**Background**
Survey and inspection crews walk to sites that a vehicle can't reach. They need a folding camera quadcopter that one person carries in a case, opens by hand and flies within minutes. The picture must stay steady while the aircraft banks and brakes. Heading can come from the aircraft itself.

We are a young firm with a small assembly room. We buy from job shops for printing, machining, sheet metal, casting, moulding and composites, from board assemblers, and from stockists of standard parts.

**Goals**
- Hover for 33 minutes (0.55 h) in still air without payload, on 330 W.
- Carry a further 0.3 kg under the belly, on two M3 threads 40 mm apart.
- Give 20 N of thrust at each rotor for climbs and gusts.
- Aim the camera from straight down to 20 degrees above level, and hold the horizon in banks of 30 degrees.
- Keep the rotors' vibration out of the picture.
- Stand on level ground without the camera touching it, however it droops with the power off.
- Fold and open without tools.

**Constraints**
- Volume: 100 aircraft a year.
- Mass ready to fly, without payload: 3.5 kg at most.
- Folded with batteries in, it fits a case of 600 x 500 x 200 mm inside.
- Batteries work with our field chargers, nominal 21.6 V. Each holds under 160 Wh, so that it can travel by air with the airline's approval.
- Batteries are changed by hand. If one source of supply fails in the air, the aircraft must still land under control.
- Dry weather, 0 to 40 °C.

**Design reasoning**

**Thirty-three minutes sets the rotors**

I start with hover. At 3.0 kg each rotor lifts 7.36 N. A 406 mm disc has 0.129 m² and needs 7.36^1.5 / sqrt(2 x 1.225 x 0.129) = 35.5 W ideally, so 142 W for four. With blades at about 60% and motor plus controller at 75%, that is 315 W. The electronics add about 15 W, which gives 330 W.

Twelve 5 Ah cells hold 216 Wh. Using 84% of that gives 0.55 h. With 330 mm propellers the ideal power rises to 175 W, the supply to about 400 W, and the flight ends at 27 minutes. I take 406 mm.

The chargers fix six cells in series. One battery of 216 Wh breaks the 160 Wh limit, so I make two packs of 108 Wh, one on each flank. An ideal diode for each pack on the power board keeps a failed pack from dragging down the other. A pack that works alone is held to 28 A, or 605 W, which still lifts about 1.5 times the weight without payload.

Two packs at 28 A would give 1,210 W, or about 18 N a rotor, and 20 N takes 1,430 W. So with both working, each may give 40 A, which is still 1,440 W when the cells sag to 3 V. Cells rated 35 A would be overrun, so I take 5 Ah cells rated 50 A, with fuses of 50 A a pack and 25 A a rotor.

**Folding four long arms into one case**

Open, the rotors sweep 859 x 910 mm, so the arms must fold. A front arm measures 233 mm from its pin to its rotor, but the front and rear pins stand only 183 mm apart along the body. In one plane the folded arms would collide. I put the front tubes at z = 64 and the rear ones at z = 133.5, so they pass over each other.

The front motors stand upright and the rear ones hang. Both sets of blades then turn within about 8 mm of one height, and the tops of the rear pods are free for the heading antennas. Between front and rear blade tips 47 mm remain.

Each arm turns 120 degrees about a vertical pin that stands 14.5 mm beside the tube's axis. The offset leaves the middle of the root free for cables and carries the folded front tube past its pack, with about 2 mm to spare.

Folding also takes the front legs back beside the rear feet, and on those alone the aircraft would tip onto its gimbal. So a printed stand of about 13 g, with two fixed legs, hangs under the nose on the damper brackets' screws. Its legs stand 98 mm ahead of the body's middle and the rear feet 133 mm behind it, with the centre of mass well between them. With the arms open the legs end 3 mm above the ground, so the four feet carry the aircraft. They stay about 30 mm behind the yoke and out of the camera's view.

**The arm and its root**

Full thrust bends the front tube by 20 N x 206 mm = 4.1 N m at the sleeve's mouth. In a 14 x 10 carbon tube that is 21 MPa, so stiffness decides the size. With EI = 167 N m² and about 0.2 kg at the end, the arm rings near 85 Hz; a finer estimate gives 89 Hz in front and 99 Hz behind. Hover excites it at about 63 Hz. A 12 mm bore would bring the arm down to about 67 Hz.

The sleeve's tongue lies in a clevis 9 mm deep. At full thrust 4.6 N m arrives there, about 500 N at the cheek's edge. A 3 mm cheek, 32 mm wide, then sees about 94 MPa. A bad landing with twice the loaded weight on one front leg triples that to around 300 MPa, which is too much for 6061, so bulkheads and sleeves are milled from 7075, which yields near 500 MPa. The clevis floor's sharp corner still needs a radius and a fatigue sum.

Two nested disc springs clamp the hinge with 750 N. At a friction of 0.2 and a mean radius of 3.7 mm, two faces hold a folded arm with 1.1 N m. On opening, a ramp presses down a sprung plunger, which then wedges itself in a tapered keyhole. A button frees it.

Bulkheads are screwed and dowelled to blocks, and those to two bent plates of 1.5 mm 5052. The front rotors put about 40 N x 166 mm = 6.6 N m into the webs where they are shallowest, 26 mm just behind the front block. That is 19 MPa.

**Motors and blades**

I allow 0.45 N m at 6,230 rpm, which covers full thrust and some more to speed up. A motor of 380 rpm/V gives 0.025 N m/A, so it needs 18 A of its 20 A. Its no-load speed at 21.6 V is 8,200 rpm. It comes balanced, with its bearings.

A blade weighs about 11 g with its centre near 90 mm radius, so it pulls with 420 N at full speed. Beside the 4.2 mm eye, 7.6 x 3 mm of glass-filled nylon carries that at a mean of 18 MPa. The eye's edge sees about three times as much; its fatigue life must be worked out, and the root widened if it falls short. The blades fold on shoulder screws in a milled hub. Their twist and the 800 a year justify two injection moulds, one for each hand.

**Keeping the picture still**

Two driven axes are enough, since the aircraft gives heading. The roll motor turns a bent yoke that holds the pitch motor at one side of the camera. A second bearing on the far side would add width and need alignment, so I leave it out. The camera stands 15 mm off the roll axis and carries a 34 g brass disc to balance the pitch motor.

About 0.2 kg at 35 mm has 2.5e-4 kg m². Reaching 300 degrees/s in 0.05 s takes 0.026 N m in roll, against 0.06 rated. Pitch needs under 0.01 N m, against 0.04. Six hollow silicone dampers should put the suspension near 32 Hz, which passes about a third of the 63 Hz vibration.

**How 100 a year gets made**

Shells, pods, legs, ducts and pack cases are nylon powder prints. They need no tools and allow curved walls with bosses inside. Flat brackets, seats and plates are laser-cut. Pins, plungers and bushes are turned. Rubber feet and keys are compression moulded, because their snap beads and thin webs need real rubber. Gimbal motors, fan, radio, video computer, camera module, tubes and dampers are bought.

**Leads through a moving root**

A supply pair, a signal pair and a coaxial cable run inside each arm through flared, lined bores. A grip at the tube's root takes the pull. Folding draws up to 33 mm from a loop with 50 mm of slack, and an elastic cord takes it back. The gimbal's thin leads pass through hollow motor shafts.

The two modules under the heat sink give off 12 W. At the fan's free flow of 2.3 L/s the air warms by about 4 K; the ducted flow will be lower.

**Assembly and service**

The chassis comes first, then the power board and its carrier. Complete arms are pinned on and their leads plugged and tied. The controllers, lower shell, gimbal and nose stand follow, then the deck with its modules and cooler, the upper shell, and last the propellers and packs. The deck goes on only after every socket below it is plugged. Packs slide out aft after a finger lifts a latch.

**Check against the brief**

- Hover of 33 minutes on 330 W: to be tested. It rests on assumed efficiencies. With 0.3 kg added I expect about 29 minutes.
- Payload: threads met. Lifting it is to be tested; I expect about 80 N of full thrust, against 32 N of loaded weight.
- 20 N a rotor: to be tested. The arms carry it, and at the efficiencies of hover four rotors need 1,430 W, or 33 A a pack. Each pack may give 40 A, and 2 x 40 A x 18 V = 1,440 W covers that until the cells sag to 3 V. This settles the power, not the speed: 6,230 rpm takes 16.4 V, which leaves 1.6 V to drive 18 A. If windings, controller and leads exceed 0.09 ohm, the motor must be wound for more rpm/V. I allow 71 g for each cell; their mass is to be checked.
- Mass: met at an estimated 3.0 kg, against 3.5 kg.
- Folded size: met, about 480 x 420 x 180 mm in 600 x 500 x 200 mm.
- Folding without tools: met; a button frees each arm, and about 5 N at the pod turns it.
- Batteries: met at 21.6 V and 108 Wh each, changed by hand. The charging lead, from your field charger's plug to a five-pole blade plug that fits the packs, isn't in the model yet; I need to know your plug to draw it. Landing on one pack is to be tested.
- Camera: met in level flight and in banks, with 90 degrees down, 30 up and 35 of roll each way. Missed when braking while it looks straight down: a raised nose needs more than 90, so the travel must be extended, the stop pin moved and the leads lengthened. Vibration in the picture is to be tested.
- Ground clearance: met, about 15 mm at the worst droop against the stops with the arms open, and about 10 mm folded, when the aircraft leans forward onto its nose legs.
- Dry weather: met; the shells have open slots, which rule out rain. 40 °C is to be tested. At 0 °C cells sag sooner; flight time and thrust there must be worked out.

Some weak spots stay open. The folded front pods block the packs, so the arms are opened to change them. Near full thrust the rotors pass the arms' own frequency, which is why each propeller is balanced to 0.5 g mm. The arms' swing there must still be measured; if it is too large, the flight controller has to skip those speeds. The pods' nylon clamps can creep, so a screw through each tube keeps the pod on; the interval for retightening is yet to be set. Some side plates will need their dowel holes reamed, because looser holes would slacken the chassis.

design.py (build123d, millimetres) builds the pieces and their assembly, and ends with product, the parts list, where each made piece names the folder of its shop programs. Its other words: bodies: what moves as one, the first standing still; joins: how the copies of a body hold; joints: a tree, each at 0 in the pose drawn; stops: copies that meet at the end of a range; springs: their two ends; cables: drawn only; order: each copy with the way it comes from, and how far; show: about six seconds of the product at work; limbs: a latch, tab or flap that bends as part of its piece; yearly: how many are made in a year; spec: the ratings, loads, sizes and flows of such a product; drives: what moves each axis; tools: tool points with their payload; balances: it walks, flies, swims or balances. Part 1 of 4:

FILE: design.py
import functools
import math
from bisect import bisect
from itertools import accumulate

from build123d import *

# Raptor folding quadcopter. X is to port, Y aft, Z up.
# An arm's own frame: s (X) outward along the tube, t (Y) across it, w (Z) toward its motor.

# ---- Layout
ROOT_X, SWEEP = 49, 33
FRONT_Y, FRONT_Z, FRONT_ARM = -96.5, 64, 242
REAR_Y, REAR_Z, REAR_ARM = 100.5, 133.5, 228
FOLD, STOW = 120, 35  # an arm folded, and how far a front rotor turns its folded blades away from the pack

# ---- Screw holes: clearance, tap drill and pitch by thread
CLEAR = {2: 2.4, 2.5: 2.9, 3: 3.4}
TAP_DRILL = {2: 1.6, 2.5: 2.05, 3: 2.5, 6: 5}
PITCH = {2: 0.4, 2.5: 0.45, 3: 0.5, 4: 0.7, 6: 1}
PILOT, PILOT_CLEAR = 1.7, 2.5  # for 2.2 thread-forming screws

# ---- Bulkhead and hinge
BULK_H, BULK_W = 19, 20.4
BULK_FRONT, BULK_BACK = 7.6, 22.5  # from the line between the roots
CLEVIS_L, CLEVIS_FLOOR, CLEVIS_LOCK_SIDE, CLEVIS_GAP = 14, 5, -13, 13
PIN_S, PIN_T, PIN_D, KNUCKLE_R = 9.5, 14.5, 4, 4.5  # a folded front arm lies beside its pack, 2 mm clear of it
BUSH_D, BUSH_FLANGE_D, BUSH_FLANGE_T = 6, 10, 0.8
PIN_HEAD_D, PIN_HEAD_T = BUSH_FLANGE_D, 1.2
PIN_FLAT, PIN_TAIL, DRAG_T = 1.4, 4.8, 1  # the pin's flat from its axis, its threaded end, and the washer keyed to it
DISC_D, DISC_BORE, DISC_T, DISC_RISE, DISC_FITTED = 10, 4.2, 0.5, 0.25, 0.06  # disc spring
TONGUE_H, TONGUE_LEAD = 12.92, 0.5
LOCK_T, LOCK_D, LOCK_NECK, LOCK_TRAVEL, LOCK_BITE = -8.5, 4.5, 2, 2.9, 2
KEYHOLE_D, LOCK_TAPER, LOCK_DRAW, LOCK_RISE = 4.4, 5, 0.03, 0.3  # the taper seats LOCK_RISE before the collar lands
LOCK_SLOT, LOCK_STEP, LOCK_BORE, LOCK_SEAT = 2.3, 2.4, 3.2, 5
RAMP, RAMP_FROM, RAMP_TO = 30, 15.4, 19.8  # the finger that presses the plunger right down before it reaches the cheek
LOCK_PLUG, LOCK_PLUG_L, LOCK_ACCESS_D = 6, 4, 6.4
LOCK_VENT_D, LOCK_VENT_W = 2.5, -0.5
LOCK_SPRING = dict(wire=0.35, outer=3, active_coils=8, free_length=10)
BUTTON_D, BUTTON_H = 7, 2.5
CABLE_BORE, LINER_BORE, FLARE, CABLE_BUSH = 8.5, 7.5, 1.2, (7, 6, 3)
EAR_SCREW_S, EAR_SCREW_T = (-5.5, -21.5), 7.2
EAR_SCREWS = [(s, side * EAR_SCREW_T) for s in EAR_SCREW_S for side in (1, -1)]
FLAT_SCREWS = [(EAR_SCREW_S[0], -EAR_SCREW_T), (EAR_SCREW_S[1], EAR_SCREW_T)]
PLATE_SCREWS, BLOCK_PINS = [(13, 11.5), (7, 18.5)], [(6.5, 11.5), (-6.5, 11.5)]
NOSE_HOLE_D, NOSE_HOLE_W = CABLE_BUSH[0], -3  # way of the gimbal's leads

# ---- Root sleeve and tube
SLEEVE_D, SLEEVE_FROM, SLEEVE_TO, SLEEVE_RIB_W, SLEEVE_RIB_H, SLEEVE_BLEND = 17, 14.5, 36, 5, 19.2, 3.2
TUBE_D, TUBE_FROM, TUBE_SEAT_D, CROSS_S = 14, 16, 14.2, 29
TUBE_BORE = 10  # at 120 GPa the front arms ring at 89 Hz and the rear ones at 99, against the rotors' 63 in hover
GLUE_SLOT, GLUE_SLOT_S = (8, 2.5), 21
TUBE_KEY_L, TUBE_KEY_W, GRIP_AT, GRIP_L = 8, 3, 20.4, 4.5  # the pod's keys and the leads' grip
GUIDE_L, GUIDE_W, GUIDE_BORE = 8, 4.5, 2.7  # the sheath over a screw that crosses a tube
POWER_LANE, SIGNAL_LANE = (3.5, 0.6), (3.1, -1.9)  # t and w of the leads in a tube
POWER_BUNCH, SIGNAL_BUNCH = (1.3, 1.3), (0.9, -1.2)  # and in the liners

# ---- Motor pod, about the motor's axis
POD_D, POD_WALL, POD_BOTTOM, POD_SHOULDER, POD_TOP, POD_TOP_D = 49, 2, -9, 1.5, 7, 40
POD_SLEEVE_D, POD_SLEEVE_L, POD_SLANT, POD_CHAMFER, TUBE_END = 20.5, 60, 22, (1.5, 3), 27
POD_BLEND = [(-30, 9.8, 9.7), (-25.5, 10.7, 9.6), (-22, 12.3, 8.8), (-19.5, 14.4, 7.4), (-18, 15.6, 6)]  # s, half width, half height of the sleeve's blend into the pod
CLAMP_S, CLAMP_T, CLAMP_L, CLAMP_H, CLAMP_SEAT, CLAMP_SLIT, CLAMP_SLIT_L = -45, 11.5, 13, 9, 4, 1, 27
POD_BORE, POD_PIN_SEAT, POD_NUT_SEAT = 14.2, 9.7, -8.4
POD_SCREW_R, POD_BOSS_D = 18.5, 5.5
SEAT_W, SEAT_T, SEAT_D, SEAT_LOBE = 2.5, 2, 32, 7
SEAT_BOSS_L, SEAT_INSERT = 5.5, (3.5, 4.8)  # the bosses under the seat, and their holes for M2.5 inserts
ESC_D, ESC_HOLE = 44, 4
LEAD_R, LEAD_SLOT = 17.5, (4.5, 11)  # way of the motor's leads
LEG_TOP_D, LEG_D, LEG_CONE_H, LEG_SEAM, TIP_D = 28, 26.5, 13, 19, 25
TIP_SPIGOT_D, FOOT_SPIGOT_D, SPIGOT_L, SPIGOT_BEAD, SPIGOT_STRETCH = 19, 17, 10, 0.4, 0.5
CONE_D, CONE_H, CONE_SLOT, CAP_NECK_D, CAP_RING_D, CAP_D, CAP_RING, CAP_TOP = 48, 10, (19, 2), 30, 34, 31, (156, 167), 179.5
WHIP, HELIX, DRAIN_D = (8, 34), (24, 18), 2  # antennas in the legs and caps, and a leg's drain

# ---- Motor, from the face of its base
MOTOR_W = SEAT_W + SEAT_T
MOTOR_D, MOTOR_H, MOTOR_PCD = 47, 20, 25
BASE_D, BASE_T, BASE_STEP_D, BASE_TUBE_D, BASE_H, SHAFT_D, SHAFT_PILOT = 30, 4, 17, 14, 14.5, 4, 2.5
STATOR_D, STATOR_AT, STATOR_H, STATOR_TEETH, STATOR_YOKE_D, COIL_OUT = 41, 6, 7, 18, 26, 1.3
RING_AT, RING_H, RING_BORE, MAGNETS, MAGNET_BORE, MAGNET_H = 6, 8.5, 45, 24, 41.6, 6.2
BELL_RIM, BELL_RIM_BORE, BELL_HUB_D, BELL_UNDER, BELL_SPIGOT = 15.2, 43, 17, 15, 12.3
SPOKES, SPOKE_W, WINDOW_R, WINDOW_CORNER = 6, 2.4, (9, 21.3), 1.7

# ---- Propeller
PROP_R, PIVOT_R, PIVOT_D, HUB_W, HUB_SCREW_R = 203, 15, 4, 12, 6
HUB_FLOOR, HUB_PLATE_T, ROOT_T, ROOT_L = 4, 2, 3, 20
STUD_L, STUD_IN = 20, 4.5  # the rear hubs hang on studs
WASHER_T, WASHER_D, ROOT_PLAY = 0.3, 11.5, 0.06
BOW_D, BOW_T, BOW_FREE, BOW_GAP, BOW_SEAT_D = 8, 0.15, 1, 0.7, 8.4  # the spring under a blade's root, sunk in the hub
HUB_GAP = BOW_GAP + ROOT_T + WASHER_T
BLADE_EDGE, BLADE_RAKE = 0.7, 5
GATE_FLAT = 0.6  # on the heel of a blade, where it keeps the gate's stub off the hub's block
# radius, leading edge, trailing edge, pitch angle, thickness
SHANK_ROWS = [(27, 4.5, -5, 0, 2.2), (34, 6.5, -9.5, 6, 2.6), (41, 7.5, -14, 11, 2.8), (48, 8.2, -18.5, 14, 2.9), (55, 8.5, -23, 15, 2.9)]
SPAN_ROWS = [SHANK_ROWS[-1], (90, 8.5, -19, 13.2, 2.6), (126, 8.2, -14.5, 11.2, 2.3), (162, 7.7, -10, 9.2, 1.9), (PROP_R - BLADE_RAKE, 7, -5.5, 7, 1.5)]
ROTOR_SET = (0, 3, -4.5, 0)

# ---- Battery pack, in its own frame: Y from its front face, Z from its middle
PACK_Y, PACK_Z, PACK_RISE = -62, 75.3, 2
PACK_IN, PACK_OUT, PACK_L, PACK_H, PACK_WALL = 24, 72, 163, 45, 1.5
RAIL_W, RAIL_H, RAIL_PLAY, RAIL_FLARE, RAIL_LEAD = 2.5, 2, 0.3, 2, 8
CELL_D, CELL_L, CELL_PITCH, CELL_FROM, STRAP_T, STRAP_W = 21.5, 70.3, 22.1, 11.8, 0.3, 8  # 21700
CELL_BAY = 21.8  # takes the thickest 21700 cell, 21.7
CELL_CAP_D, CELL_RIM = 11, 0.3  # the plus cap stands over the rim
CELL_GAP, LINK_TURNS = 0.7, (120, -43, 0)  # between a column's two cells, and the way that the fold of each column's link points
BARRIER_T, BARRIER_ARC, BARRIER_Y = 0.25, (-20, 75), (20, 152)  # fish paper on the cans that face the pack board
PROBE_AT, PROBE_D, PROBE_L, PROBE_Y = (56.2, 1.8), 5, 10, (48, 120)  # thermistors on the cans
CELL_X, CELL_Z, HOLDER_T, PEG_L, TERMINAL, FOAM = 47.45, -10, 1.5, 7, (17.5, 6), (16, 20, 8)
SPACER_R, SPACER_T, SPACER_Y = 12, 16, (20, 61, 87, 128)
PLUG_X, PLUG_W, PLUG_H, PLUG_L, PLUG_WAIST, PLUG_BLADES = 29.5, 6, 18, 9, 4.2, (-6.4, -3.2, 0, 3.2, 6.4)
PLUG_TONGUE, SOCKET_L, BLADE_PIN = (-5, -2.5), 10, (3.5, 7, 0.8)
GAUGE_X, GAUGE_T, GAUGE_Y, GAUGE_Z, GAUGE_HOLES = 67, 1, (30, 150), (-1.5, 20.5), [(34, 17.5), (143, 14)]  # 1.3 mm clear of the cans
GAUGE_PADS = {"cells minus": (34, 1.4), "pack minus": (34, 6.8), "pack plus": (34, 12.2), "cells plus": (59, 16.2)}
PLUS_LANE, GAUGE_DATA = (57.8, 17.5), (64, 10.7)
KEY_Y, KEY_Z, KEY_D, KEY_CAP, KEY_STEM, KEY_FLANGE, LAMP_Y, LAMP_L, LAMP_H = 135, 0.5, 12, 5, 0.6, 0.8, 120, 12, 2.5
LATCH_X, LATCH_T, LATCH_L, LATCH_H, LATCH_BARB, LATCH_CATCH = 24.2, 2.2, 35, 10, 2, 24
LATCH_PLAY, LATCH_LIFT, GUARD_GAP, GUARD_FOOT = 0.6, 6.5, 2.6, 12
LID_T, LID_BOSS_D, LID_BOSS_L, LID_SCREWS = 3, 4.6, 8, [(28.5, 18), (CELL_X, -18.6)]

# ---- Shells
WALL, FLAT_WALL, KEEL_W, KEEL_WALL = 1.8, 2.5, 47.4, 1.6
EAR_W, EAR_END, EAR_SEAT = 25, -1, 12.5
NOSE_FRONT, NOSE_TOP, NOSE_EAR_TOP, NOSE_SLOPE, NOSE_BLEND, WING_X = 5.5, 24.5, 16, 15, 14, 35
STERN_BACK, STERN_FRONT, STERN_LEAN, STERN_EAR_TOP, STERN_SLOPE, STERN_DEEP = 3, 34, 38, 17, 24, 32
NECK_W, NECK_Y, NECK_BACK, NECK_TOP = 50, -83.5, -45, 134
NECK_CORNER, NECK_FLARE = 6, [(0, 97), (0.4, 93.5), (1.6, 90.5), (3.6, 88), (6.5, 86), (8, 84.5)]  # how far the neck's foot spreads at each height
LEDGE_X, LEDGE_TO, LEDGE_CORNER = 44, 141, 13
TAIL_END, TAIL_TOP, TAIL_WAIST, TAIL_STEP = 147, 80, 30, -9  # the tail is hollowed for a finger behind each latch
SERVICE_Z, SERVICE = -9.5, (11, 5, 10)  # USB-C socket in the tail, in the packs' frame
HEAD_SEAM_Y, HEAD_SEAM_Z, CHIN_Z = -78.5, 130, 125
# y, half width, bottom, top, fullness, widest line
HEAD_ROWS = [(-132, 25, CHIN_Z, 146.5, (3.2, 3.8), 135), (-114, 27, CHIN_Z, 149, (3.6, 4), 135), (-105, 28.2, CHIN_Z, 150, (3.8, 4), 135),
             (-96, 28.5, CHIN_Z, 150.4, (4, 4), 135), (-87, 26.6, CHIN_Z, 150.4, (4, 4), 135), (-78, 26.4, 123, 150.4, (4, 3.4), 133),
             (-66, 28.5, 116, 149.5, (4, 2.4), 130), (-52, 31.5, 112, 148, (4, 2.4), 128), (-36, 32, 111, 145.5, (3.6, 2.6), 126), (-14, 28, 111, 140.5, (3.2, 3), 123),
             (16, 21, 112, 131, (3, 3), 122)]
BACK_ROWS = [(-50, 40, 104, 135, (2.8, 2.1), 122.5), (-16, 42, 104, 136, (2.9, 2.1), 122.5), (20, 42, 104.5, 135, (3, 2.1), 122.5),
             (52, 41.5, 105.5, 134, (3, 2.1), 122), (80, 40, 106.5, 132.5, (3, 2.1), 121.5)]
# height, middle in y, half width, half length
INTAKE_X, INTAKE_ROWS = 32, [(103.5, -35, 8, 14), (107.5, -35.5, 13.5, 20), (112, -35, 16.5, 22.5), (119, -32, 15.5, 18.5), (126, -29, 12, 13.5), (131.5, -27, 6, 7)]
INTAKE_SLOTS, INTAKE_SLOT_W, INTAKE_SLOT_Z, INTAKE_HUB = (-72, -56, -41, -25, -6), 1.6, (113, 127), (28, -25)
VENTS, VENT_FROM, VENT_PITCH, VENT_L, VENT_W = 5, 30, 7, 34, 2
COWL_GROOVES, COWL_GROOVE, GROOVE_DEEP, DIMPLE_D = (-62, -54, -46, -38), (24, 2.5), 0.6, 7
HEAD_CORNER = ((22.3, -123.5, 140), 22, 34)  # a point of the facet, its lean and its toe
PUCK_Y, PUCK_Z, PUCK_D, PUCK_H, PUCK_SCREW_R, PUCK_SEAT_T = -97.5, 151, 35, 10.5, 13.2, 2.7
HEAD_SCREWS = [(side * x, y) for side in (1, -1) for x, y in ((13, -118), (18, -98))]
FOOT_X, FOOT_Y, FOOT_PAD_Z, REAR_LEG_D, FOOT_D, FOOT_H = 21.5, 133, 51, 22, 28, 15
STAND_T, STAND_LEG, STAND_GAP = 6, (19, -98), 3  # the nose stand's plate, its port leg, and the legs' height over the ground with the arms open
RANGER_Y, RANGER_Z, RANGER_SCREW, RANGER = 62, 61.5, 17.5, (16, 26, 12)
PAYLOAD_Y, PAYLOAD_PITCH = 62, 40  # two M3 under the keel, in the packs' frame

# ---- Chassis and boards
SHEET_T, SHEET_R, PLATE_X, PLATE_BOTTOM, DECK_Z = 1.5, 1.5, 21.8, 58, 103
BLOCK_H, BLOCK_Y, BLOCK_HORN, BLOCK_SCREW_Y, BLOCK_PIN_Y = 9, (8.3, 30), 12, (15.6, 22.7), (10.8, 27.5)  # in the bulkhead's frame
DOWEL_D, DOWEL_L, DOWEL_OUT = 2.5, 6, 2
CORD_HOLE_D, FRONT_CORD, REAR_CORD, CORD_SHELF = 2, (5.5, -70), (13, 42), (17, 2.5)
STACK = 30.5  # standard pattern of flight boards, M3
BOARD_W, BOARD_T, STANDOFF_H, BOBBIN_H = 38, 1.6, 6, 8
POWER_Y, POWER_ENDS, POWER_PITCH = -2, (-52, 41), (27, 36)
FLIGHT_Y, STEADY_Y = 13.5, -28.5
CARRIER_W, CARRIER_Y, CARRIER_T, CARRIER_LEG, CARRIER_WINDOW, CARRIER_RIM = 39, (-48, 33), 2.5, (6.5, 12), (17, 66), (1.6, 4)
TIE_POST, TIE_W, TIE_T, TIE_RISE = (7.8, 2.5, 5.5), 2.5, 1, 1
ARM_LEAD_D, BULLET_H, COUPLER, COUPLER_WAY, COUPLER_Y = 2.4, 13, (16, 11, 5), 3, -33
PLATE_WINDOWS, PLATE_WINDOW = (-38, -9, 20, 49), (23, 22, 5)
DECK_Y, DECK_SCREW_X, DECK_SCREW_Y = (-60, 67), 13.5, (-54.5, 61.5)
MODULE_W, MODULE_HOLE_X, COMPUTER_Y, COMPUTER_L, COMPUTER_PITCH, RADIO_Y, RADIO_L, RADIO_PITCH = 42, 17.4, 26, 55, 48, -24, 34, 26
MODULE_Z, MODULE_H, PAD_T, PAD = DECK_Z + 6, 5, 0.7, (24, 26)
SINK_Y, SINK_BASE, SINK_H, SINK_SLOTS, SINK_SLOT_W, SINK_LAND = (-41, 54), 2.5, 12.5, range(-12, 13, 4), 3, 14.5
SINK_Z = MODULE_Z + MODULE_H
FAN_Y, FAN_Z, FAN_W, FAN_H, FAN_PITCH = -54, 124, 30, 10, 24
DUCT_WALL, DUCT_FLANGE, DUCT_LUG_T, DUCT_SCREW_X, DUCT_SCREW_Y = 1.2, 5, 2, 18.4, (-24, 14)
# Sockets and pads, in each board's own frame
ARM_PAD_X, ARM_PAD_Y, PACK_PADS, DATA_PAD = (8.2, 2.8), (-48, 37), [(9.5, -40), (15.3, -40)], (16.8, -23.6)  # plus, then minus
POWER_SOCKETS = {"flight": (15, 7), "gimbal": (15, -7), "computer": (-15, 7), "radio": (-15, -7)}
FLIGHT_SOCKETS = {"front right": (7.5, 15), "front left": (-7.5, 15), "gimbal": (0, 15), "rear right": (7.5, -15), "rear left": (-7.5, -15), "range": (0, -15),
                  "supply": (15, 5), "computer": (15, -5), "satellite": (-15, 5), "radio": (-15, -5)}
STEADY_SOCKETS = {"roll": (15.6, 7), "pitch": (-15.6, 7), "roll angle": (8, 15), "pitch angle": (-8, 15), "gyro": (0, 15), "supply": (6, -15), "flight": (-3, -15)}
ESC_SUPPLY, ESC_SIGNAL, ESC_PHASES = [(-12.5, 2.6), (-12.5, -2.6)], (-16, 7.8), [(LEAD_R, y) for y in (-4, 0, 4)]
GAUGE_SOCKET, PROBE_SOCKET = (-15, -3), (21, 0)
WIRE_HOLE = {14: 3, 16: 2.15, 18: 1.6}  # plated holes by wire gauge; the largest also takes a 2 mm bullet contact

# ---- Gimbal
GIMBAL_Z, PITCH_Y, ROLL_RANGE, PITCH_RANGE = 61, -187, 35, (-30, 90)
CAMERA_X, TRIM_D, TRIM_T = 15, 24, 9  # the camera stands to port of the roll axis and balances the pitch motor
GM_D, GM_L, ROLL_L, GM_BORE, GM_PCD = 28, 14, 17, CABLE_BUSH[0], 14
GM_NOTCHES, GM_NOTCH = 6, (1, 3, 4)
YOKE_T, YOKE_H, YOKE_Y, YOKE_KNEE, YOKE_X, YOKE_BEND = 3, 20, -135.5, 26, -37.5, 4
HOUSING_D, HOUSING_BORE, HOUSING_L, HOUSING_FLOOR, HOUSING_EAR, HOUSING_EAR_T = 32, 29, 11, 3, 25, 5
STOP_PIN, STOP_PIN_D, STOP_PIN_L = (16.5, 5.7), 2.5, 20
ROLL_PIN_R, ROLL_PIN_L, ROLL_SLOT_W, ROLL_SLOT_DEEP, ROLL_SLOT_ANGLE = 15.6, 12, 3, 3.5, 41  # stops the unpowered yoke at 42 degrees
HOUSING_SCREW_X, HOUSING_SCREW_Y = 21.8, (-126, -119.5)
PITCH_CAP_D, PITCH_CAP_H, PITCH_CAP_ROOM, PITCH_CAP_SLOT = 22, 4.5, 9, (4, 2)
BRACKET_X, BRACKET_T, BRACKET_W, BRACKET_Y, CLAMP_ARM_T = YOKE_X + GM_L, 6, 12, -4, 3
CLAMP_PAD_X, CLAMP_PAD_Y, CLAMP_SLOT, CLAMP_BOLT_Y = (-2, 12), 14, (5, 2, 15), 5.5
CAMERA_W, CAMERA_H, CAMERA_L, CAMERA_R, CAMERA_SEAM, WINDOW_D = 52, 48, 52, 11.5, 13, 22
CAMERA_SCREW, CAMERA_PAD, IMAGE_PITCH, IMAGE_Y = (18.5, 16.5), 1, 22, 6
BACK_SEAT_D, BACK_SEAT_OPEN, BACK_SEAT_DEEP, BACK_CLEAR = 4.7, 5.2, 1.5, 2.8  # the camera back's seats for the front's pilots, and its screw holes
MOUNT_H, LENS_THREAD, LOCK_RING = 12, 12, (16, 2)  # M12 x 0.5 lens mount
DAMPERS, FRAME_KNEE = [(66.5, -190), (66.5, -152), (32, -121.5)], (66.5, -139)
FRAME_T, FRAME_Z, FRAME_BAR, EYE_D, EYE_HOLE = 3, 47, 5, 10.5, 5
DAMPER_D, DAMPER_H, DAMPER_LIP_D, DAMPER_LIP_T, DAMPER_TAIL_D, DAMPER_TAIL = 11.5, 8, 7, 1, 2.4, 10
DAMPER_WALL = 0.9
FLOAT_Z = FRAME_Z + FRAME_T + DAMPER_H

# ---- Frames
FRONT = Location((0, FRONT_Y, FRONT_Z))
REAR = Location((0, REAR_Y, REAR_Z), (180, 0, 0))
PORT = Location((ROOT_X, 0, 0), (0, 0, -SWEEP))
STARBOARD = Location((-ROOT_X, 0, 0), (0, 0, 180 + SWEEP))
PACK = Location((0, PACK_Y, PACK_Z), (PACK_RISE, 0, 0))
ALONG_Y = Plane(origin=(0, 0, 0), x_dir=(0, 1, 0), z_dir=(0, 0, 1))
FLIP = Location((0, 0, 0), (180, 0, 0))
CUT, KEEP = Mode.SUBTRACT, Mode.INTERSECT
LOW = (Align.CENTER, Align.CENTER, Align.MIN)


# ---- Features

def sin(a):
    return math.sin(math.radians(a))


def cos(a):
    return math.cos(math.radians(a))


def tan(a):
    return math.tan(math.radians(a))


def polar(r, a):
    return r * cos(a), r * sin(a)


def circle_of(r, count, first=0):
    return [polar(r, first + k * 360 / count) for k in range(count)]


def on_arm(s, t):
    """A point of the port arm in the bulkhead's frame."""
    return ROOT_X + s * cos(SWEEP) + t * sin(SWEEP), -s * sin(SWEEP) + t * cos(SWEEP)


def flank_at(t, y):
    """Where the line t of the port arm crosses y in the bulkhead's frame."""
    return on_arm((t * cos(SWEEP) - y) / sin(SWEEP), t)


def both_sides(half):
    return [*half, *[(-p[0], *p[1:]) for p in reversed(half)]]


def outline(points):
    """A face through points (x, y) or (x, y, corner radius)."""
    if sum(a[0] * b[1] - b[0] * a[1] for a, b in zip(points, [*points[1:], points[0]])) < 0:
        points = points[::-1]
    face = Face(Wire.make_polygon([(p[0], p[1], 0) for p in points]))
    for p in points:
        if len(p) > 2 and p[2]:
            face = face.fillet_2d(p[2], [face.vertices().sort_by_distance((p[0], p[1], 0))[0]])
    return face


def prism(shape, start, end, plane=Plane.XY, mode=Mode.ADD):
    """Extrudes points, a face or a sketch from start to end along the plane's normal."""
    shape = outline(shape) if isinstance(shape, list) else shape
    return extrude(shape.moved(plane.offset(start).location), amount=end - start, dir=plane.z_dir, mode=mode)


def turned(points, place=Location(), mode=Mode.ADD):
    """Revolves points (radius, height[, corner radius]) about the place's Z."""
    face = outline(points).moved(place * Plane.XZ.location)
    return revolve(face, Axis.Z.located(place), mode=mode)


def rounds(d, spots, start, end, plane=Plane.XY, mode=Mode.ADD):
    """Cylinders at the spots of a plane."""
    with Locations(*[plane.location * Location((*p, min(start, end))) for p in spots]):
        Cylinder(d / 2, abs(end - start), align=LOW, mode=mode)


def holes(d, spots, start, end, plane=Plane.XY):
    rounds(d, spots, start, end, plane, CUT)


def block(x, y, z, place=Location(), mode=Mode.ADD):
    """A box between the limits x, y and z."""
    with Locations(place * Location((min(x), min(y), min(z)))):
        Box(*[abs(b - a) for a, b in (x, y, z)], align=Align.MIN, mode=mode)


def span(size, middle=0):
    return middle - size / 2, middle + size / 2


def countersinks(size, places):
    """ISO 10642 seats; each place lies on the face, its Z pointing out."""
    for place in places:
        turned([(0, 0.5), (1.12 * size + 0.05, 0.5), (1.12 * size + 0.05, 0), (0, -1.12 * size - 0.05)], place, CUT)


AXIS = [(0, 0)]
ACROSS_Y = Plane(origin=(0, 0, 0), x_dir=(0, 0, 1), z_dir=(0, 1, 0))  # its spots are (z, x)


# ---- Sculpted bodies

def section(x, y0, y1, z0, z1, n, mid):
    """The outline across X at x: y0 to y1 wide at height mid, z0 to z1 high; n is how full it is above and below."""
    y, half, edges = (y0 + y1) / 2, (y1 - y0) / 2, []
    for high, power in zip((z1 - mid, z0 - mid), n):
        turns = [k * math.pi / 400 for k in range(401)]
        rise = [abs(math.sin(t)) ** (2 / power) if 0 < k < 400 else 0 for k, t in enumerate(turns)]
        fine = [Vector(x, y + half * math.copysign(abs(math.cos(t)) ** (2 / power), math.cos(t)), mid + high * r) for t, r in zip(turns, rise)]
        run = [0, *accumulate((b - a).length for a, b in zip(fine, fine[1:]))]
        spots = [(bisect(run, s := run[-1] * k / 12) - 1, s) for k in range(1, 12)]
        points = [fine[0], *(fine[i] + (fine[i + 1] - fine[i]) * ((s - run[i]) / (run[i + 1] - run[i])) for i, s in spots), fine[-1]]
        ways = [Vector(0, 0, way * high).normalized() * (run[-1] / 12) for way in (1, -1)]
        edges.append(Edge.make_spline(points, ways, parameters=list(range(13)), scale=False))
    return Wire(edges)


def rounded(row, depth, narrowing):
    """Rows that close an end over depth; narrowing is the share of its width that the tip loses."""
    x, y0, y1, z0, z1, n, mid = row
    out = []
    for f in (0.12, 0.2, 0.3, 0.4, 0.5, 0.6, 0.7, 0.8, 0.87, 0.93, 0.97, 0.99, 1):
        fy = 1 - narrowing * (1 - f)
        out.append((x + depth * (1 - math.sqrt(1 - f * f)), y0 * fy, y1 * fy, mid + (z0 - mid) * f, mid + (z1 - mid) * f, n, mid))
    return out


def even(rows, count):
    """Rows at even steps, on curves that pass through the given ones and never overshoot them."""
    flat = [(*r[:5], *r[5], r[6]) for r in rows]
    steps = [math.hypot(b[0] - a[0], max(abs(v - u) for u, v in zip(a[1:5], b[1:5]))) for a, b in zip(flat, flat[1:])]
    rates = [[(v - u) / h for u, v in zip(a, b)] for a, b, h in zip(flat, flat[1:], steps)]
    slopes = [rates[0], *([2 * p * q / (p + q) if p * q > 0 else 0 for p, q in zip(a, b)] for a, b in zip(rates, rates[1:])), rates[-1]]
    out = []
    for i in range(count):
        s, k = i * sum(steps) / (count - 1), 0
        while k < len(steps) - 1 and s > steps[k]:
            s, k = s - steps[k], k + 1
        t, h = s / steps[k], steps[k]
        r = [(1 + 2 * t) * (1 - t) ** 2 * a + t * (1 - t) ** 2 * h * p + t * t * (3 - 2 * t) * b + t * t * (t - 1) * h * q
             for a, b, p, q in zip(flat[k], flat[k + 1], slopes[k], slopes[k + 1])]
        out.append((*r[:5], (r[5], r[6]), r[7]))
    return out


def sculpted(rows, wall, start, end, count):
    """A smooth solid along Y through rows, or the room inside its wall. start, end: (depth, narrowing) or None."""
    rows = [(y, -half + wall, half - wall, z0 + wall, z1 - wall, n, mid) for y, half, z0, z1, n, mid in rows]
    for way, how in ((1, start), (-1, end)):
        first, rest = (rows[0], rows[1:]) if way > 0 else (rows[-1], rows[-2::-1])
        first = (first[0] + way * wall, *first[1:])
        rows = ((rounded(first, way * (how[0] - wall), how[1]) if how else [first]) + rest)[::way]
    return Solid.make_loft([section(*r).moved(ALONG_Y.location) for r in even(rows, count)])


# ---- Fuselage: each outer body gives, with wall set, the room inside it

def facet_planes(spot, lean, toe, wall=0):
    """Both upper corners' planes: through spot, leaning in by lean and toed in toward the nose."""
    normals = {side: Vector(side * cos(lean) * cos(toe), -cos(lean) * sin(toe), sin(lean)) for side in (1, -1)}
    return [Plane(origin=Vector(side * spot[0], *spot[1:]) - normal * wall, x_dir=(side * sin(toe), cos(toe), 0), z_dir=normal) for side, normal in normals.items()]


def facet(spot, lean, toe, length, wall):
    for plane in facet_planes(spot, lean, toe, wall):
        block((length[0] - wall, length[1] + wall), span(60), (0, 20), plane.location, CUT)


def crest(wall):
    """The head, and the cowl that runs down from it into the back."""
    with BuildPart() as part:
        add(sculpted(HEAD_ROWS, wall, (11, 0.3), None, 40))
        facet((24, -107, 142), 28, 4, (-26, 15), wall)  # cheek
        facet((24.5, -58, 138), 25, 4, (-26, 46), wall)  # flank of the cowl
        facet(*HEAD_CORNER, (-14, 14), wall)
        rounds(PUCK_D + 1 - 2 * wall, [(0, PUCK_Y)], PUCK_Z - 8, PUCK_Z - (PUCK_SEAT_T if wall else 0))
    return part.part


def intake(wall, side):
    """The shell-shaped shoulder through which the fan draws."""
    last = len(INTAKE_ROWS) - 1
    return Solid.make_loft([Wire.make_ellipse(long - 1.3 * wall, wide - 1.3 * wall, Plane((side * INTAKE_X, y, z + wall * ((k == 0) - (k == last))), (0, 1, 0), (0, 0, 1)))
                            for k, (z, y, wide, long) in enumerate(INTAKE_ROWS)])


def ears(plan, top, ear_top, slope, wall):
    """A block round a bulkhead, in its frame; on the motors' side its ears slope down toward their ends."""
    with BuildPart() as part:
        prism(both_sides(plan), -BULK_H / 2 - (0 if wall else FLAT_WALL), top - wall)
        for arm in (PORT, STARBOARD):
            block((-60, 20), span(80), (0, 40), arm * Location((EAR_END, 0, ear_top - wall / cos(slope)), (0, slope, 0)), CUT)
            if wall:
                rounds(7.2, EAR_SCREWS, BULK_H / 2, top, Plane(arm), CUT)  # screw bosses
    return part.part


def nose(wall):
    t, end, wing = EAR_W / 2 - wall, EAR_END - wall, WING_X - wall
    wing_y = on_arm((wing - ROOT_X - t * sin(SWEEP)) / cos(SWEEP), t)[1]
    plan = [(*flank_at(-t, NOSE_FRONT + wall), NOSE_BLEND + wall), on_arm(end, -t), on_arm(end, t), (wing, wing_y), (wing, PACK_Y - FRONT_Y + 2)]
    return ears(plan, NOSE_TOP, NOSE_EAR_TOP, NOSE_SLOPE, wall).moved(FRONT)


def stern_plan(wall):
    t, end = EAR_W / 2 - wall, EAR_END - wall
    return [flank_at(-t, STERN_BACK + wall), on_arm(end, -t), on_arm(end, t), flank_at(t, STERN_FRONT - wall)]


def stern(wall):
    with BuildPart() as part:
        add(ears(stern_plan(wall), STERN_DEEP, STERN_EAR_TOP, STERN_SLOPE, wall))
        block(span(120), span(50), (0, 20), Location((0, STERN_FRONT - wall / cos(STERN_LEAN), 1), (-STERN_LEAN - 90, 0, 0)), CUT)
    return part.part.moved(REAR)


def neck_plan(grow):
    half, front, corner = NECK_W / 2 + grow, NECK_Y - grow, NECK_CORNER + grow
    return outline(both_sides([(half, front, corner), (half, NECK_BACK)]))


def neck(wall):
    """Rounded in front; its foot spreads into the nose."""
    base, front, half, keel_half = FRONT_Z + NOSE_TOP, NECK_Y + wall, NECK_W / 2 - wall, KEEL_W / 2 - KEEL_WALL
    with BuildPart() as part:
        if wall:
            prism(both_sides([(half, front, NECK_CORNER - wall), (half, PACK_Y - 3), (keel_half, PACK_Y - 3), (keel_half, NECK_BACK + 5)]), base - 8, NECK_TOP)
        else:
            loft([neck_plan(grow).moved(Location((0, 0, z))) for grow, z in NECK_FLARE], ruled=True)
            block(span(100), (PACK_Y - 2, 0), (0, NECK_TOP), mode=CUT)
            block(span(100), (-120, FRONT_Y + NOSE_FRONT + 0.5), (0, NECK_TOP), mode=CUT)
            prism(neck_plan(0), base - 8, NECK_TOP)
    return part.part


BAY_TOP = PACK_H / 2 + RAIL_PLAY
KEEL_BOTTOM = -PACK_H / 2 - RAIL_H - 2


def ledges():
    """The lips that lie over the packs, in their frame."""
    with BuildPart() as part:
        prism(both_sides([(LEDGE_X, BAY_TOP), (LEDGE_X, BAY_TOP + 1.2), (29, BAY_TOP + 5, 5), (29, BAY_TOP + 12.5)]), 1, -LEDGE_TO, Plane.XZ)
        prism(both_sides([(LEDGE_X, -1, LEDGE_CORNER), (LEDGE_X, LEDGE_TO, 3)]), BAY_TOP, BAY_TOP + 12.5, mode=KEEP)
    return part.part


KNEE = REAR_Y - STERN_BACK - PACK_Y + 1  # where the tail leaves the stern, in the packs' frame


def keel(wall):
    """The spine between the packs with its ledges and the tail, drawn in the packs' frame and moved to its place."""
    end = TAIL_END - PACK_Y
    side = [(-8, KEEL_BOTTOM + wall), (end - wall, KEEL_BOTTOM + wall, 6 - wall), (end - wall, TAIL_TOP - PACK_Z - wall, 8 - wall), (KNEE - wall, BAY_TOP - wall),
            (KNEE - 5, BAY_TOP - wall), (KNEE - 5, BAY_TOP + 9.5), (-8, BAY_TOP + 9.5)]
    with BuildPart() as part:
        prism(side, -KEEL_W / 2 + wall, KEEL_W / 2 - wall, Plane.YZ)
        for way in (1, -1):
            block((way * (TAIL_WAIST / 2 - wall), way * KEEL_W), (PACK_L + LATCH_CATCH + LATCH_PLAY + 2.4 - wall, end), (TAIL_STEP - wall, BAY_TOP), mode=CUT)
        if wall:
            block(span(KEEL_W - 2 * wall), (0, LEDGE_TO), (BAY_TOP, BAY_TOP + 17.5))
        else:
            add(ledges())
            block(span(2 * (PACK_IN + RAIL_W + RAIL_PLAY + WALL)), (0, PACK_L), (KEEL_BOTTOM, -BAY_TOP))  # lower rails
            block(span(2 * (PACK_IN + RAIL_W + RAIL_PLAY + WALL + RAIL_FLARE)), (PACK_L - RAIL_LEAD - 2, PACK_L), (KEEL_BOTTOM, -BAY_TOP))
    return part.part.moved(PACK)


def bay(side, grow=0):
    """The room that a pack and its ribs slide in; each groove flares at its mouth."""
    x, z, groove = PACK_IN - RAIL_PLAY - grow, BAY_TOP + grow, PACK_IN + RAIL_W + RAIL_PLAY + grow
    half = [(x, z + RAIL_H), (groove, z + RAIL_H), (groove, z), (PACK_OUT, z)]
    with BuildPart() as part:
        prism([(side * u, v) for u, v in half] + [(side * u, -v) for u, v in reversed(half)], 1.5 * grow, -2 * PACK_L, Plane.XZ)
        for way, mouth in () if grow else ((1, LEDGE_TO), (-1, PACK_L)):
            flare = [(groove, mouth - RAIL_LEAD), (groove + RAIL_FLARE, mouth), (groove + RAIL_FLARE, mouth + 1), (groove, mouth + 1)]
            prism([(side * u, v) for u, v in flare], *sorted((way * z, way * (z + RAIL_H))))
    return part.part.moved(PACK)


ARM_FRAMES = [FRONT * PORT, FRONT * STARBOARD, REAR * PORT, REAR * STARBOARD]
HANDS = [1, -1, 1, -1]  # the side of t toward which each arm folds
PUCK_SCREWS = circle_of(PUCK_SCREW_R, 3, -90)
RANGER_SCREWS = [(0, RANGER_Y + side * RANGER_SCREW) for side in (1, -1)]
FEET = [(side * FOOT_X, FOOT_Y) for side in (1, -1)]
PAYLOAD_SPOTS = [(0, y) for y in span(PAYLOAD_PITCH, PAYLOAD_Y)]


VENT_Y = (VENT_FROM - VENT_W - 0.5, VENT_FROM + (VENTS - 1) * VENT_PITCH + VENT_W + 0.5)
DUCT_TOP = SINK_Z + SINK_H + DUCT_WALL


def vent_collar():
    """A wall round the vents that reaches down to the air duct."""
    with BuildPart() as part:
        block(span(VENT_L + 2 + 2 * DUCT_WALL), (VENT_Y[0] - DUCT_WALL, VENT_Y[1] + DUCT_WALL), (DUCT_TOP + 0.3, PUCK_Z))
        block(span(VENT_L + 2), VENT_Y, (DUCT_TOP, PUCK_Z), mode=CUT)
    return part.part


def lower_region():
    """What belongs to the lower shell."""
    wing, floor = PACK_Y - 10, FRONT_Z - BULK_H / 2
    with BuildPart() as part:
        block(span(200), (-5, 240), (-60, BAY_TOP), PACK)
        block(span(200), (-140, PACK_Y), (0, 140), mode=CUT)
        block(span(200), (-140, wing), (0, floor))
        block(span(200), (wing, PACK_Y + 4), (0, PACK_Z))
        block(span(200), (-10 + PLUG_H / 2 * tan(PACK_RISE), 2), (-20, PLUG_H / 2), PACK)
        prism(both_sides([(80, -40), on_arm(8, EAR_W / 2), stern_plan(0)[-1]]), BULK_H / 2, 50, Plane(REAR))
    return part.part


@functools.cache
def hull():
    """All the fuselage's skin in one piece; the shells and the head are cut from it."""
    backs = [sculpted(BACK_ROWS, wall, (26, 0.7), (24, 0.6), 22) for wall in (0, WALL)]
    walls = [bay(side, KEEL_WALL) for side in (1, -1)]
    with BuildPart() as crest_room:
        add(crest(WALL))
        rounds(6.5, HEAD_SCREWS, CHIN_Z, PUCK_Z, mode=CUT)
    outer = [nose(0), neck(0), keel(0), stern(0), backs[0], crest(0), intake(0, 1), intake(0, -1)]
    inner = [nose(WALL) - walls, neck(WALL), keel(KEEL_WALL), stern(WALL) - walls, backs[1] - vent_collar(), crest_room.part, intake(WALL, 1), intake(WALL, -1)]
    with BuildPart() as part:
        for shape in outer:
            add(shape)
        for shape in inner + [bay(1), bay(-1)]:
            add(shape, mode=CUT)
        for frame in ARM_FRAMES:
            block((EAR_END - 4, 2), span(EAR_W - 2 * WALL), span(BULK_H), frame, CUT)
    return part.part


def arm_spots(frames, spots, w):
    """Places at the spots (s, t) of the arms' frames; t is mirrored on the right-hand arms."""
    return [ARM_FRAMES[k] * Location((s, HANDS[k] * t, w)) for k in frames for s, t in spots]


def ear_seats(frames, reach):
    for place in arm_spots(frames, EAR_SCREWS, 0):
        holes(CLEAR[2.5], AXIS, BULK_H / 2 - 1, EAR_SEAT, Plane(place))
        holes(5, AXIS, EAR_SEAT, reach, Plane(place))


def flat_seats(frames):
    places = [place * FLIP for place in arm_spots(frames, FLAT_SCREWS, -BULK_H / 2 - FLAT_WALL)]
    countersinks(2.5, places)
    for place in places:
        holes(CLEAR[2.5], AXIS, -FLAT_WALL - 1, 0, Plane(place))


def head_region():
    with BuildPart() as part:
        block(span(100), (-160, HEAD_SEAM_Y), (HEAD_SEAM_Z, 170))
    return part.part


HEAD_SEAT = CHIN_Z + 2
PACK_SIDES = [PACK, PACK * Location((0, 0, 0), (0, 180, 0))]  # the starboard pack is the port one upside down


def make_head():
    with BuildPart() as part:
        add(hull())
        add(head_region(), mode=KEEP)
        for plane in facet_planes(*HEAD_CORNER):
            turned([(0, 0.1), (DIMPLE_D / 2, 0.1), (DIMPLE_D / 4, -GROOVE_DEEP - 0.2), (0, -GROOVE_DEEP - 0.2)], plane.location, CUT)
        holes(PILOT, HEAD_SCREWS, HEAD_SEAM_Z, HEAD_SEAM_Z + 8)
        holes(PILOT_CLEAR, [(x, PUCK_Y + y) for x, y in PUCK_SCREWS], PUCK_Z - 5, PUCK_Z)
        holes(8, [(0, PUCK_Y)], PUCK_Z - 5, PUCK_Z)  # way of the receiver's cable
    return part.part


def intake_slots(side):
    with BuildPart() as part:
        for angle in INTAKE_SLOTS:
            block((9, 45), span(INTAKE_SLOT_W), INTAKE_SLOT_Z, Location((side * INTAKE_HUB[0], INTAKE_HUB[1], 0), angle if side > 0 else 180 - angle))
        add(intake(-0.3, side), mode=KEEP)
    return part.part


def grooves():
    """Shallow grooves across the cowl, and a seam over each intake."""
    under = [crest(GROOVE_DEEP), sculpted(BACK_ROWS, GROOVE_DEEP, (26, 0.7), (24, 0.6), 22), intake(-0.5, 1), intake(-0.5, -1)]
    with BuildPart() as part:
        add([intake(-1.5, 1), intake(-1.5, -1)])
        block(span(120), span(200), (0, INTAKE_SLOT_Z[1] - 3), mode=CUT)
        with BuildSketch(Plane.XY.offset(HEAD_SEAM_Z)):
            with Locations(*[(0, y) for y in COWL_GROOVES]):
                SlotOverall(*COWL_GROOVE)
        extrude(amount=PUCK_Z - HEAD_SEAM_Z)
        for shape in under:
            add(shape, mode=CUT)
    return part.part


def make_upper_shell():
    slots = [grooves(), intake_slots(1), intake_slots(-1)]
    with BuildPart() as part:
        add(hull())
        add(lower_region(), mode=CUT)
        add(head_region(), mode=CUT)
        for shape in slots:
            add(shape, mode=CUT)
        with BuildSketch(Plane.XY.offset(DUCT_TOP)):
            with Locations(*[(0, VENT_FROM + k * VENT_PITCH) for k in range(VENTS)]):
                SlotOverall(VENT_L, VENT_W)
        extrude(amount=12, mode=CUT)
        ear_seats((0, 1), NOSE_TOP)
        flat_seats((2, 3))
        holes(NOSE_HOLE_D, [(FRONT_Z + NOSE_HOLE_W, 0)], FRONT_Y, FRONT_Y + BULK_FRONT, ACROSS_Y)
        block(span(NOSE_HOLE_D), (FRONT_Y, FRONT_Y + BULK_FRONT), (0, FRONT_Z + NOSE_HOLE_W), mode=CUT)  # the shell drops over the gimbal's leads
        holes(PILOT_CLEAR, HEAD_SCREWS, CHIN_Z - 1, HEAD_SEAM_Z)
        holes(4.8, HEAD_SCREWS, CHIN_Z - 1, HEAD_SEAT)
    return part.part


def plug_body(play):
    """A battery plug's housing in the pack's frame; tongues of the shell stand in its waist."""
    with BuildPart() as part:
        block(span(PLUG_W + 2 * play, PLUG_X), (-PLUG_L - play, 0), span(PLUG_H + 2 * play))
        for side in (1, -1):
            block((PLUG_X + side * (PLUG_WAIST / 2 + play), PLUG_X + side * PLUG_W), (PLUG_TONGUE[0] + play, PLUG_TONGUE[1] - play), span(2 * PLUG_H), mode=CUT)
    return part.part

def make_lower_shell():
    """The keel is open at its low front end, where water runs out."""
    pad_top, floor = FOOT_PAD_Z + 7.6, FRONT_Z - BULK_H / 2
    with BuildPart() as part:
        add(hull())
        add(lower_region(), mode=KEEP)
        block(span(40), (FRONT_Y + BULK_FRONT + 1, FRONT_Y + BULK_BACK + 1), (FRAME_Z + FRAME_T, floor - 1))  # seat of the damper brackets
        block(span(NOSE_HOLE_D - 0.6), (FRONT_Y + NOSE_FRONT, FRONT_Y + NOSE_FRONT + WALL), (floor, FRONT_Z + NOSE_HOLE_W - NOSE_HOLE_D / 2))  # closes that notch
        with BuildSketch(Plane.XY.offset(FOOT_PAD_Z)):
            with Locations((0, FOOT_Y)):
                SlotCenterToCenter(2 * FOOT_X, REAR_LEG_D)
        extrude(amount=pad_top - FOOT_PAD_Z)
        block(span(KEEL_W), (KNEE - 5, KNEE - 0.5), (BAY_TOP - 1, BAY_TOP + 3.5), PACK)  # rib that carries the tail's load into the stern
        rounds(5.5, RANGER_SCREWS, RANGER_Z - 7.5, RANGER_Z)
        rounds(9, PAYLOAD_SPOTS, KEEL_BOTTOM + 1, KEEL_BOTTOM + 6.5, Plane(PACK))
        for side in (1, -1):
            block((side * (PLUG_X - 5), side * (WING_X - 0.5)), (PLUG_TONGUE[0] - 1, -1), (-PLUG_H / 2 - 3, PLUG_H / 2), PACK)
        add([bay(1), bay(-1)] + [plug_body(0.25).moved(frame) for frame in PACK_SIDES], mode=CUT)
        block(span(KEEL_W + 2), (PACK_L + LATCH_CATCH - 6, PACK_L + LATCH_CATCH + LATCH_PLAY), span(LATCH_H + 1), PACK, CUT)  # catches of the latches
        block(span(RANGER[0] + 0.6), span(RANGER[1] + 0.6, RANGER_Y), (50, RANGER_Z), mode=CUT)
        block(span(SERVICE[0] + 0.3), span(10, TAIL_END - PACK_Y), span(SERVICE[1] + 0.3, SERVICE_Z), PACK, CUT)
        holes(PILOT, RANGER_SCREWS, RANGER_Z - 6, RANGER_Z)
        holes(10.3, FEET, FOOT_PAD_Z, FOOT_PAD_Z + 1.6)
        holes(4, FEET, FOOT_PAD_Z, FOOT_PAD_Z + 6.2)  # for M3 inserts
        holes(4, PAYLOAD_SPOTS, KEEL_BOTTOM, KEEL_BOTTOM + 5.5, Plane(PACK))
        holes(CLEAR[3], [(x, FRONT_Y + y) for x, y in FOOT_SCREWS], FRAME_Z, floor + 1)
        ear_seats((2, 3), REAR_Z - FOOT_PAD_Z)  # the driver passes the lower rails
        flat_seats((0, 1))
    return part.part


# ---- Chassis

FOOT_SCREWS = both_sides(PLATE_SCREWS)
BEND = SHEET_R + SHEET_T
WEB_X, BLOCK_W = PLATE_X - SHEET_T, (BULK_H + BLOCK_H) / 2
DOWEL_PRESS, DOWEL_SLIDE = DOWEL_D - 0.02, DOWEL_D + 0.05
FRONT_SEAT, REAR_SEAT = FRONT_Z + BULK_H / 2, REAR_Z - BULK_H / 2
POWER_HOLES = [(a * POWER_PITCH[0] / 2, b * POWER_PITCH[1] / 2) for a in (1, -1) for b in (1, -1)]
STACK_HOLES = [(a * STACK / 2, b * STACK / 2) for a in (1, -1) for b in (1, -1)]
POWER_POSTS = [(x, POWER_Y + y) for x, y in POWER_HOLES]
BOBBINS = [(x, middle + y) for middle in (FLIGHT_Y, STEADY_Y) for x, y in STACK_HOLES]
POWER_Z = PLATE_BOTTOM + STANDOFF_H
BOARD_TOP = POWER_Z + BOARD_T
CARRIER_Z = BOARD_TOP + CARRIER_LEG[1]
CARRIER_TOP = CARRIER_Z + CARRIER_T
TIE_X = sum(ARM_PAD_X) / 2
TIE_POSTS = [Location((side * TIE_X, y, CARRIER_TOP), turn) for y, turn in zip(CARRIER_Y, (0, 180)) for side in (1, -1)]  # Y points away from the leads
DECK_SCREWS = [(side * DECK_SCREW_X, y) for side in (1, -1) for y in DECK_SCREW_Y]
MODULES = [(COMPUTER_Y, COMPUTER_PITCH), (RADIO_Y, RADIO_PITCH)]
MODULE_POSTS = [(a * MODULE_HOLE_X, y + b * pitch / 2) for y, pitch in MODULES for a in (1, -1) for b in (1, -1)]
FAN_SCREWS = [(a * FAN_PITCH / 2, b * FAN_PITCH / 2) for a in (1, -1) for b in (1, -1)]
FAN_FACE = Location((0, FAN_Y, FAN_Z), (90, 0, 0))
DUCT_SCREWS = [(side * DUCT_SCREW_X, y) for side in (1, -1) for y in DUCT_SCREW_Y]
WEB_SCREWS, WEB_PINS = ([(FRONT_Y + y, FRONT_Z + BLOCK_W) for y in row] + [(REAR_Y - y, REAR_Z - BLOCK_W) for y in row] for row in (BLOCK_SCREW_Y, BLOCK_PIN_Y))
# Flanges of the side plate: height of the outer face, side on which the web lies, from and to in y, x of the tip, holes (x, y, d)
FLANGES = [(PLATE_BOTTOM, 1, (POWER_Y - 40, REAR_CORD[1] + 3), 8.5, [*[(*p, 4.2) for p in POWER_POSTS[:2]], (*REAR_CORD, CORD_HOLE_D)]),
           *[(DECK_Z, -1, span(11, y), 8.5, [(DECK_SCREW_X, y, 4.2)]) for y in DECK_SCREW_Y]]


def web_outline():
    """The flat web of a side plate, as (y, z). Its ends lie against the plate blocks, so the arms' moment stays in its plane."""
    (low_from, low_to), front, rear, horn = FLANGES[0][2], WEB_PINS[0][0] - 4.3, WEB_PINS[2][0] + 4.3, WEB_PINS[3][0] - 3.5
    low, high = FRONT_SEAT + 0.3, REAR_SEAT - 0.3
    with BuildSketch() as sketch:
        add(outline([(front, low, 1), (PACK_Y, low, 4), (low_from - 8, PLATE_BOTTOM + BEND, 4), (low_to + 3, PLATE_BOTTOM + BEND, 6), (66, 68, 10), (rear - 2, 106, 10), (rear, 113, 10),
                     (rear, high, 1), (horn, high, 1), (horn, DECK_Z - BEND, 1.5), (-72, DECK_Z - BEND, 4), (-80, 84, 4), (front, FRONT_SEAT + BLOCK_H, 2)]))
        with Locations(*[(y, 82) for y in PLATE_WINDOWS]):
            RectangleRounded(*PLATE_WINDOW, mode=CUT)
        with Locations(*WEB_SCREWS):
            Circle(CLEAR[3] / 2, mode=CUT)
        with Locations(*WEB_PINS):
            Circle(DOWEL_D / 2 + 0.05, mode=CUT)
    return sketch.sketch


def block_outline():
    return both_sides([(WEB_X, BLOCK_Y[0]), (WEB_X, BLOCK_Y[1]), (BLOCK_HORN, BLOCK_Y[1], 1), (BLOCK_HORN, BULK_BACK, 3.2)])


def make_plate_block():
    """Joins a bulkhead to both webs; in the bulkhead's frame."""
    low, high = BULK_H / 2, BULK_H / 2 + BLOCK_H
    with BuildPart() as part:
        prism(block_outline(), low, high)
        holes(CLEAR[3], FOOT_SCREWS, low, high)
        holes(DOWEL_PRESS, BLOCK_PINS, low, high)
        for side in (1, -1):
            screws, pins = ([(y, BLOCK_W) for y in row] for row in (BLOCK_SCREW_Y, BLOCK_PIN_Y))
            holes(3, screws, side * WEB_X, side * (WEB_X - 5.5), Plane.YZ)  # M3
            holes(TAP_DRILL[3], screws, side * WEB_X, side * (WEB_X - 6.5), Plane.YZ)
            holes(DOWEL_PRESS, pins, side * WEB_X, side * (WEB_X - DOWEL_L + DOWEL_OUT - 0.3), Plane.YZ)
    return part.part


def side_plate():
    with BuildPart() as part:
        prism(web_outline(), PLATE_X - SHEET_T, PLATE_X, Plane.YZ)
        for z, way, (y0, y1), tip, bores in FLANGES:
            root = z + way * (BEND + 0.5)
            prism([(tip, z), (PLATE_X, z, BEND), (PLATE_X, root), (PLATE_X - SHEET_T, root), (PLATE_X - SHEET_T, z + way * SHEET_T, SHEET_R), (tip, z + way * SHEET_T)], -y1, -y0, Plane.XZ)
            for x, y, d in bores:
                holes(d, [(x, y)], z, z + way * SHEET_T)
    return part.part


def make_side_plate_left():
    return side_plate()


def make_side_plate_right():
    left = side_plate()
    with BuildPart() as part:
        mirror(left, Plane.YZ)
    return part.part


def make_board_carrier():
    """Stands on the power board's screws and carries both controllers on their rubber mounts, sockets upward. Each arm's leads are tied to a post, straight above their contacts."""
    middle, (wide, thick, high) = [(0, sum(CARRIER_Y) / 2)], TIE_POST
    with BuildPart() as part:
        with BuildSketch(Plane.XY.offset(CARRIER_Z)), Locations(*middle):
            RectangleRounded(CARRIER_W, CARRIER_Y[1] - CARRIER_Y[0], 2)
        extrude(amount=CARRIER_T)
        with BuildSketch(Plane.XY.offset(CARRIER_TOP)), Locations(*middle):
            RectangleRounded(*[size + 2 * CARRIER_RIM[0] for size in CARRIER_WINDOW], 3 + CARRIER_RIM[0])
        extrude(amount=CARRIER_RIM[1])
        with BuildSketch(Plane.XY.offset(CARRIER_Z)), Locations(*middle):
            RectangleRounded(*CARRIER_WINDOW, 3)
        extrude(amount=CARRIER_T + CARRIER_RIM[1], mode=CUT)
        rounds(CARRIER_LEG[0], POWER_POSTS, BOARD_TOP, CARRIER_Z)
        holes(CLEAR[3], POWER_POSTS + BOBBINS, BOARD_TOP, CARRIER_TOP)
        holes(6.2, BOBBINS, CARRIER_Z, CARRIER_TOP - SHEET_T)
        for post in TIE_POSTS:
            block(span(wide), (0, thick), (0, high), post)
            block(span(wide), (0, thick + TIE_T), (TIE_RISE + TIE_W + 0.3, high), post)  # keeps the tie on
    return part.part


def cable_tie():
    """Round a post and the two supply leads before it."""
    (wide, thick, _), reach = TIE_POST, POWER_Y + ARM_PAD_Y[0] - ARM_LEAD_D / 2 - CARRIER_Y[0]
    with BuildPart() as part:
        with BuildSketch(), Locations((0, (thick + reach) / 2)):
            RectangleRounded(wide + 2 * TIE_T, thick - reach + 2 * TIE_T, TIE_T)
            Rectangle(wide, thick - reach, mode=CUT)
        extrude(amount=TIE_W)
        block(span(4.5), (reach - 4, reach), span(TIE_W + 1, TIE_W / 2))
    return part.part


def make_deck():
    with BuildPart() as part:
        with BuildSketch():
            with Locations((0, sum(DECK_Y) / 2)):
                RectangleRounded(2 * PLATE_X, DECK_Y[1] - DECK_Y[0], 2)
            for (y, pitch), end in zip(MODULES, (1, -1)):
                with Locations((0, y + 5.5 * end)):
                    RectangleRounded(21, pitch + 15, 2, mode=CUT)
            with Locations(*DECK_SCREWS):
                Circle(CLEAR[3] / 2, mode=CUT)
            with Locations(*MODULE_POSTS):
                Circle(4.2 / 2, mode=CUT)  # for self-clinching standoffs
        extrude(amount=SHEET_T)
    return part.part


def make_heat_sink():
    with BuildPart() as part:
        block(span(MODULE_W), SINK_Y, (0, SINK_BASE))
        block(span(2 * SINK_LAND), SINK_Y, (0, SINK_H))
        for x in SINK_SLOTS:
            block(span(SINK_SLOT_W, x), SINK_Y, (SINK_BASE, SINK_H), mode=CUT)
        holes(CLEAR[3], MODULE_POSTS, 0, SINK_BASE)
        holes(2.5, DUCT_SCREWS, 0, SINK_BASE)  # M2.5
    return part.part


SHELF_Z = FAN_Z + FAN_W / 2 + 0.3


def make_air_duct():
    """Carries the fan and roofs the fins, so that all the fan's air runs between them and leaves by the vents. The front arms' elastic cords hang from a shelf over the fan."""
    base, fins, room, wall, throat = SINK_Z + SINK_BASE, SINK_Z + SINK_H, SINK_LAND + 0.2, DUCT_WALL, FAN_Y + DUCT_FLANGE
    (low, high), front, back = span(FAN_W - 2, FAN_Z), SINK_Y[0] - 0.3, SINK_Y[1] + 0.3
    with BuildPart() as part:
        prism([(FAN_Y, low - 1.5), (throat + 0.6, low - 1.5), (front, base - 1.8), (front, base), (back + wall, base), (back + wall, DUCT_TOP), (front + 1, DUCT_TOP),
               (throat + 1, high + 1.5), (FAN_Y, high + 1.5)], -room - wall, room + wall, Plane.YZ)
        block(span(VENT_L + 2 + 2 * wall), (VENT_Y[0] - wall, VENT_Y[1] + wall), (fins, DUCT_TOP))
        for x, y in DUCT_SCREWS:
            block(span(5.4, x), span(7, y), (base, base + DUCT_LUG_T))
        prism([(throat, low), (front - 0.8, base), (back, base), (back, fins), (front - 0.5, fins), (throat, high)], -room, room, Plane.YZ, CUT)
        block(span(2 * room), (VENT_Y[0] + 1, back), (fins, DUCT_TOP), mode=CUT)
        for x, y in MODULE_POSTS:
            block(span(6.4, x), span(6.4, y), (base, base + 3.4), mode=CUT)
        holes(FAN_W - 2, AXIS, 0, -DUCT_FLANGE, Plane(FAN_FACE))
        holes(PILOT, FAN_SCREWS, 0, -DUCT_FLANGE, Plane(FAN_FACE))
        holes(CLEAR[2.5], DUCT_SCREWS, base, base + DUCT_LUG_T)
        block(span(CORD_SHELF[0]), (FRONT_CORD[1] - 3, throat + 1), (SHELF_Z, SHELF_Z + CORD_SHELF[1]))
        holes(CORD_HOLE_D, both_sides([FRONT_CORD]), SHELF_Z, SHELF_Z + CORD_SHELF[1])
    return part.part


# ---- Boards, bare, and the bought electronics

def board(width, length, spots, d=3.2, thick=BOARD_T):
    with BuildPart() as part:
        with BuildSketch():
            RectangleRounded(width, length, 2)
            with Locations(*spots):
                Circle(d / 2, mode=CUT)
        extrude(amount=thick)
    return part.part


ARM_PADS = [(side * x, y) for y in ARM_PAD_Y for side in (1, -1) for x in ARM_PAD_X]


def make_power_board():
    middle = sum(POWER_ENDS) / 2
    bare = board(BOARD_W, POWER_ENDS[1] - POWER_ENDS[0], [(x, y - middle) for x, y in POWER_HOLES])
    with BuildPart() as part:
        with Locations((0, middle)):
            add(bare)
        holes(WIRE_HOLE[14], both_sides(PACK_PADS) + ARM_PADS, 0, BOARD_T)
    return part.part
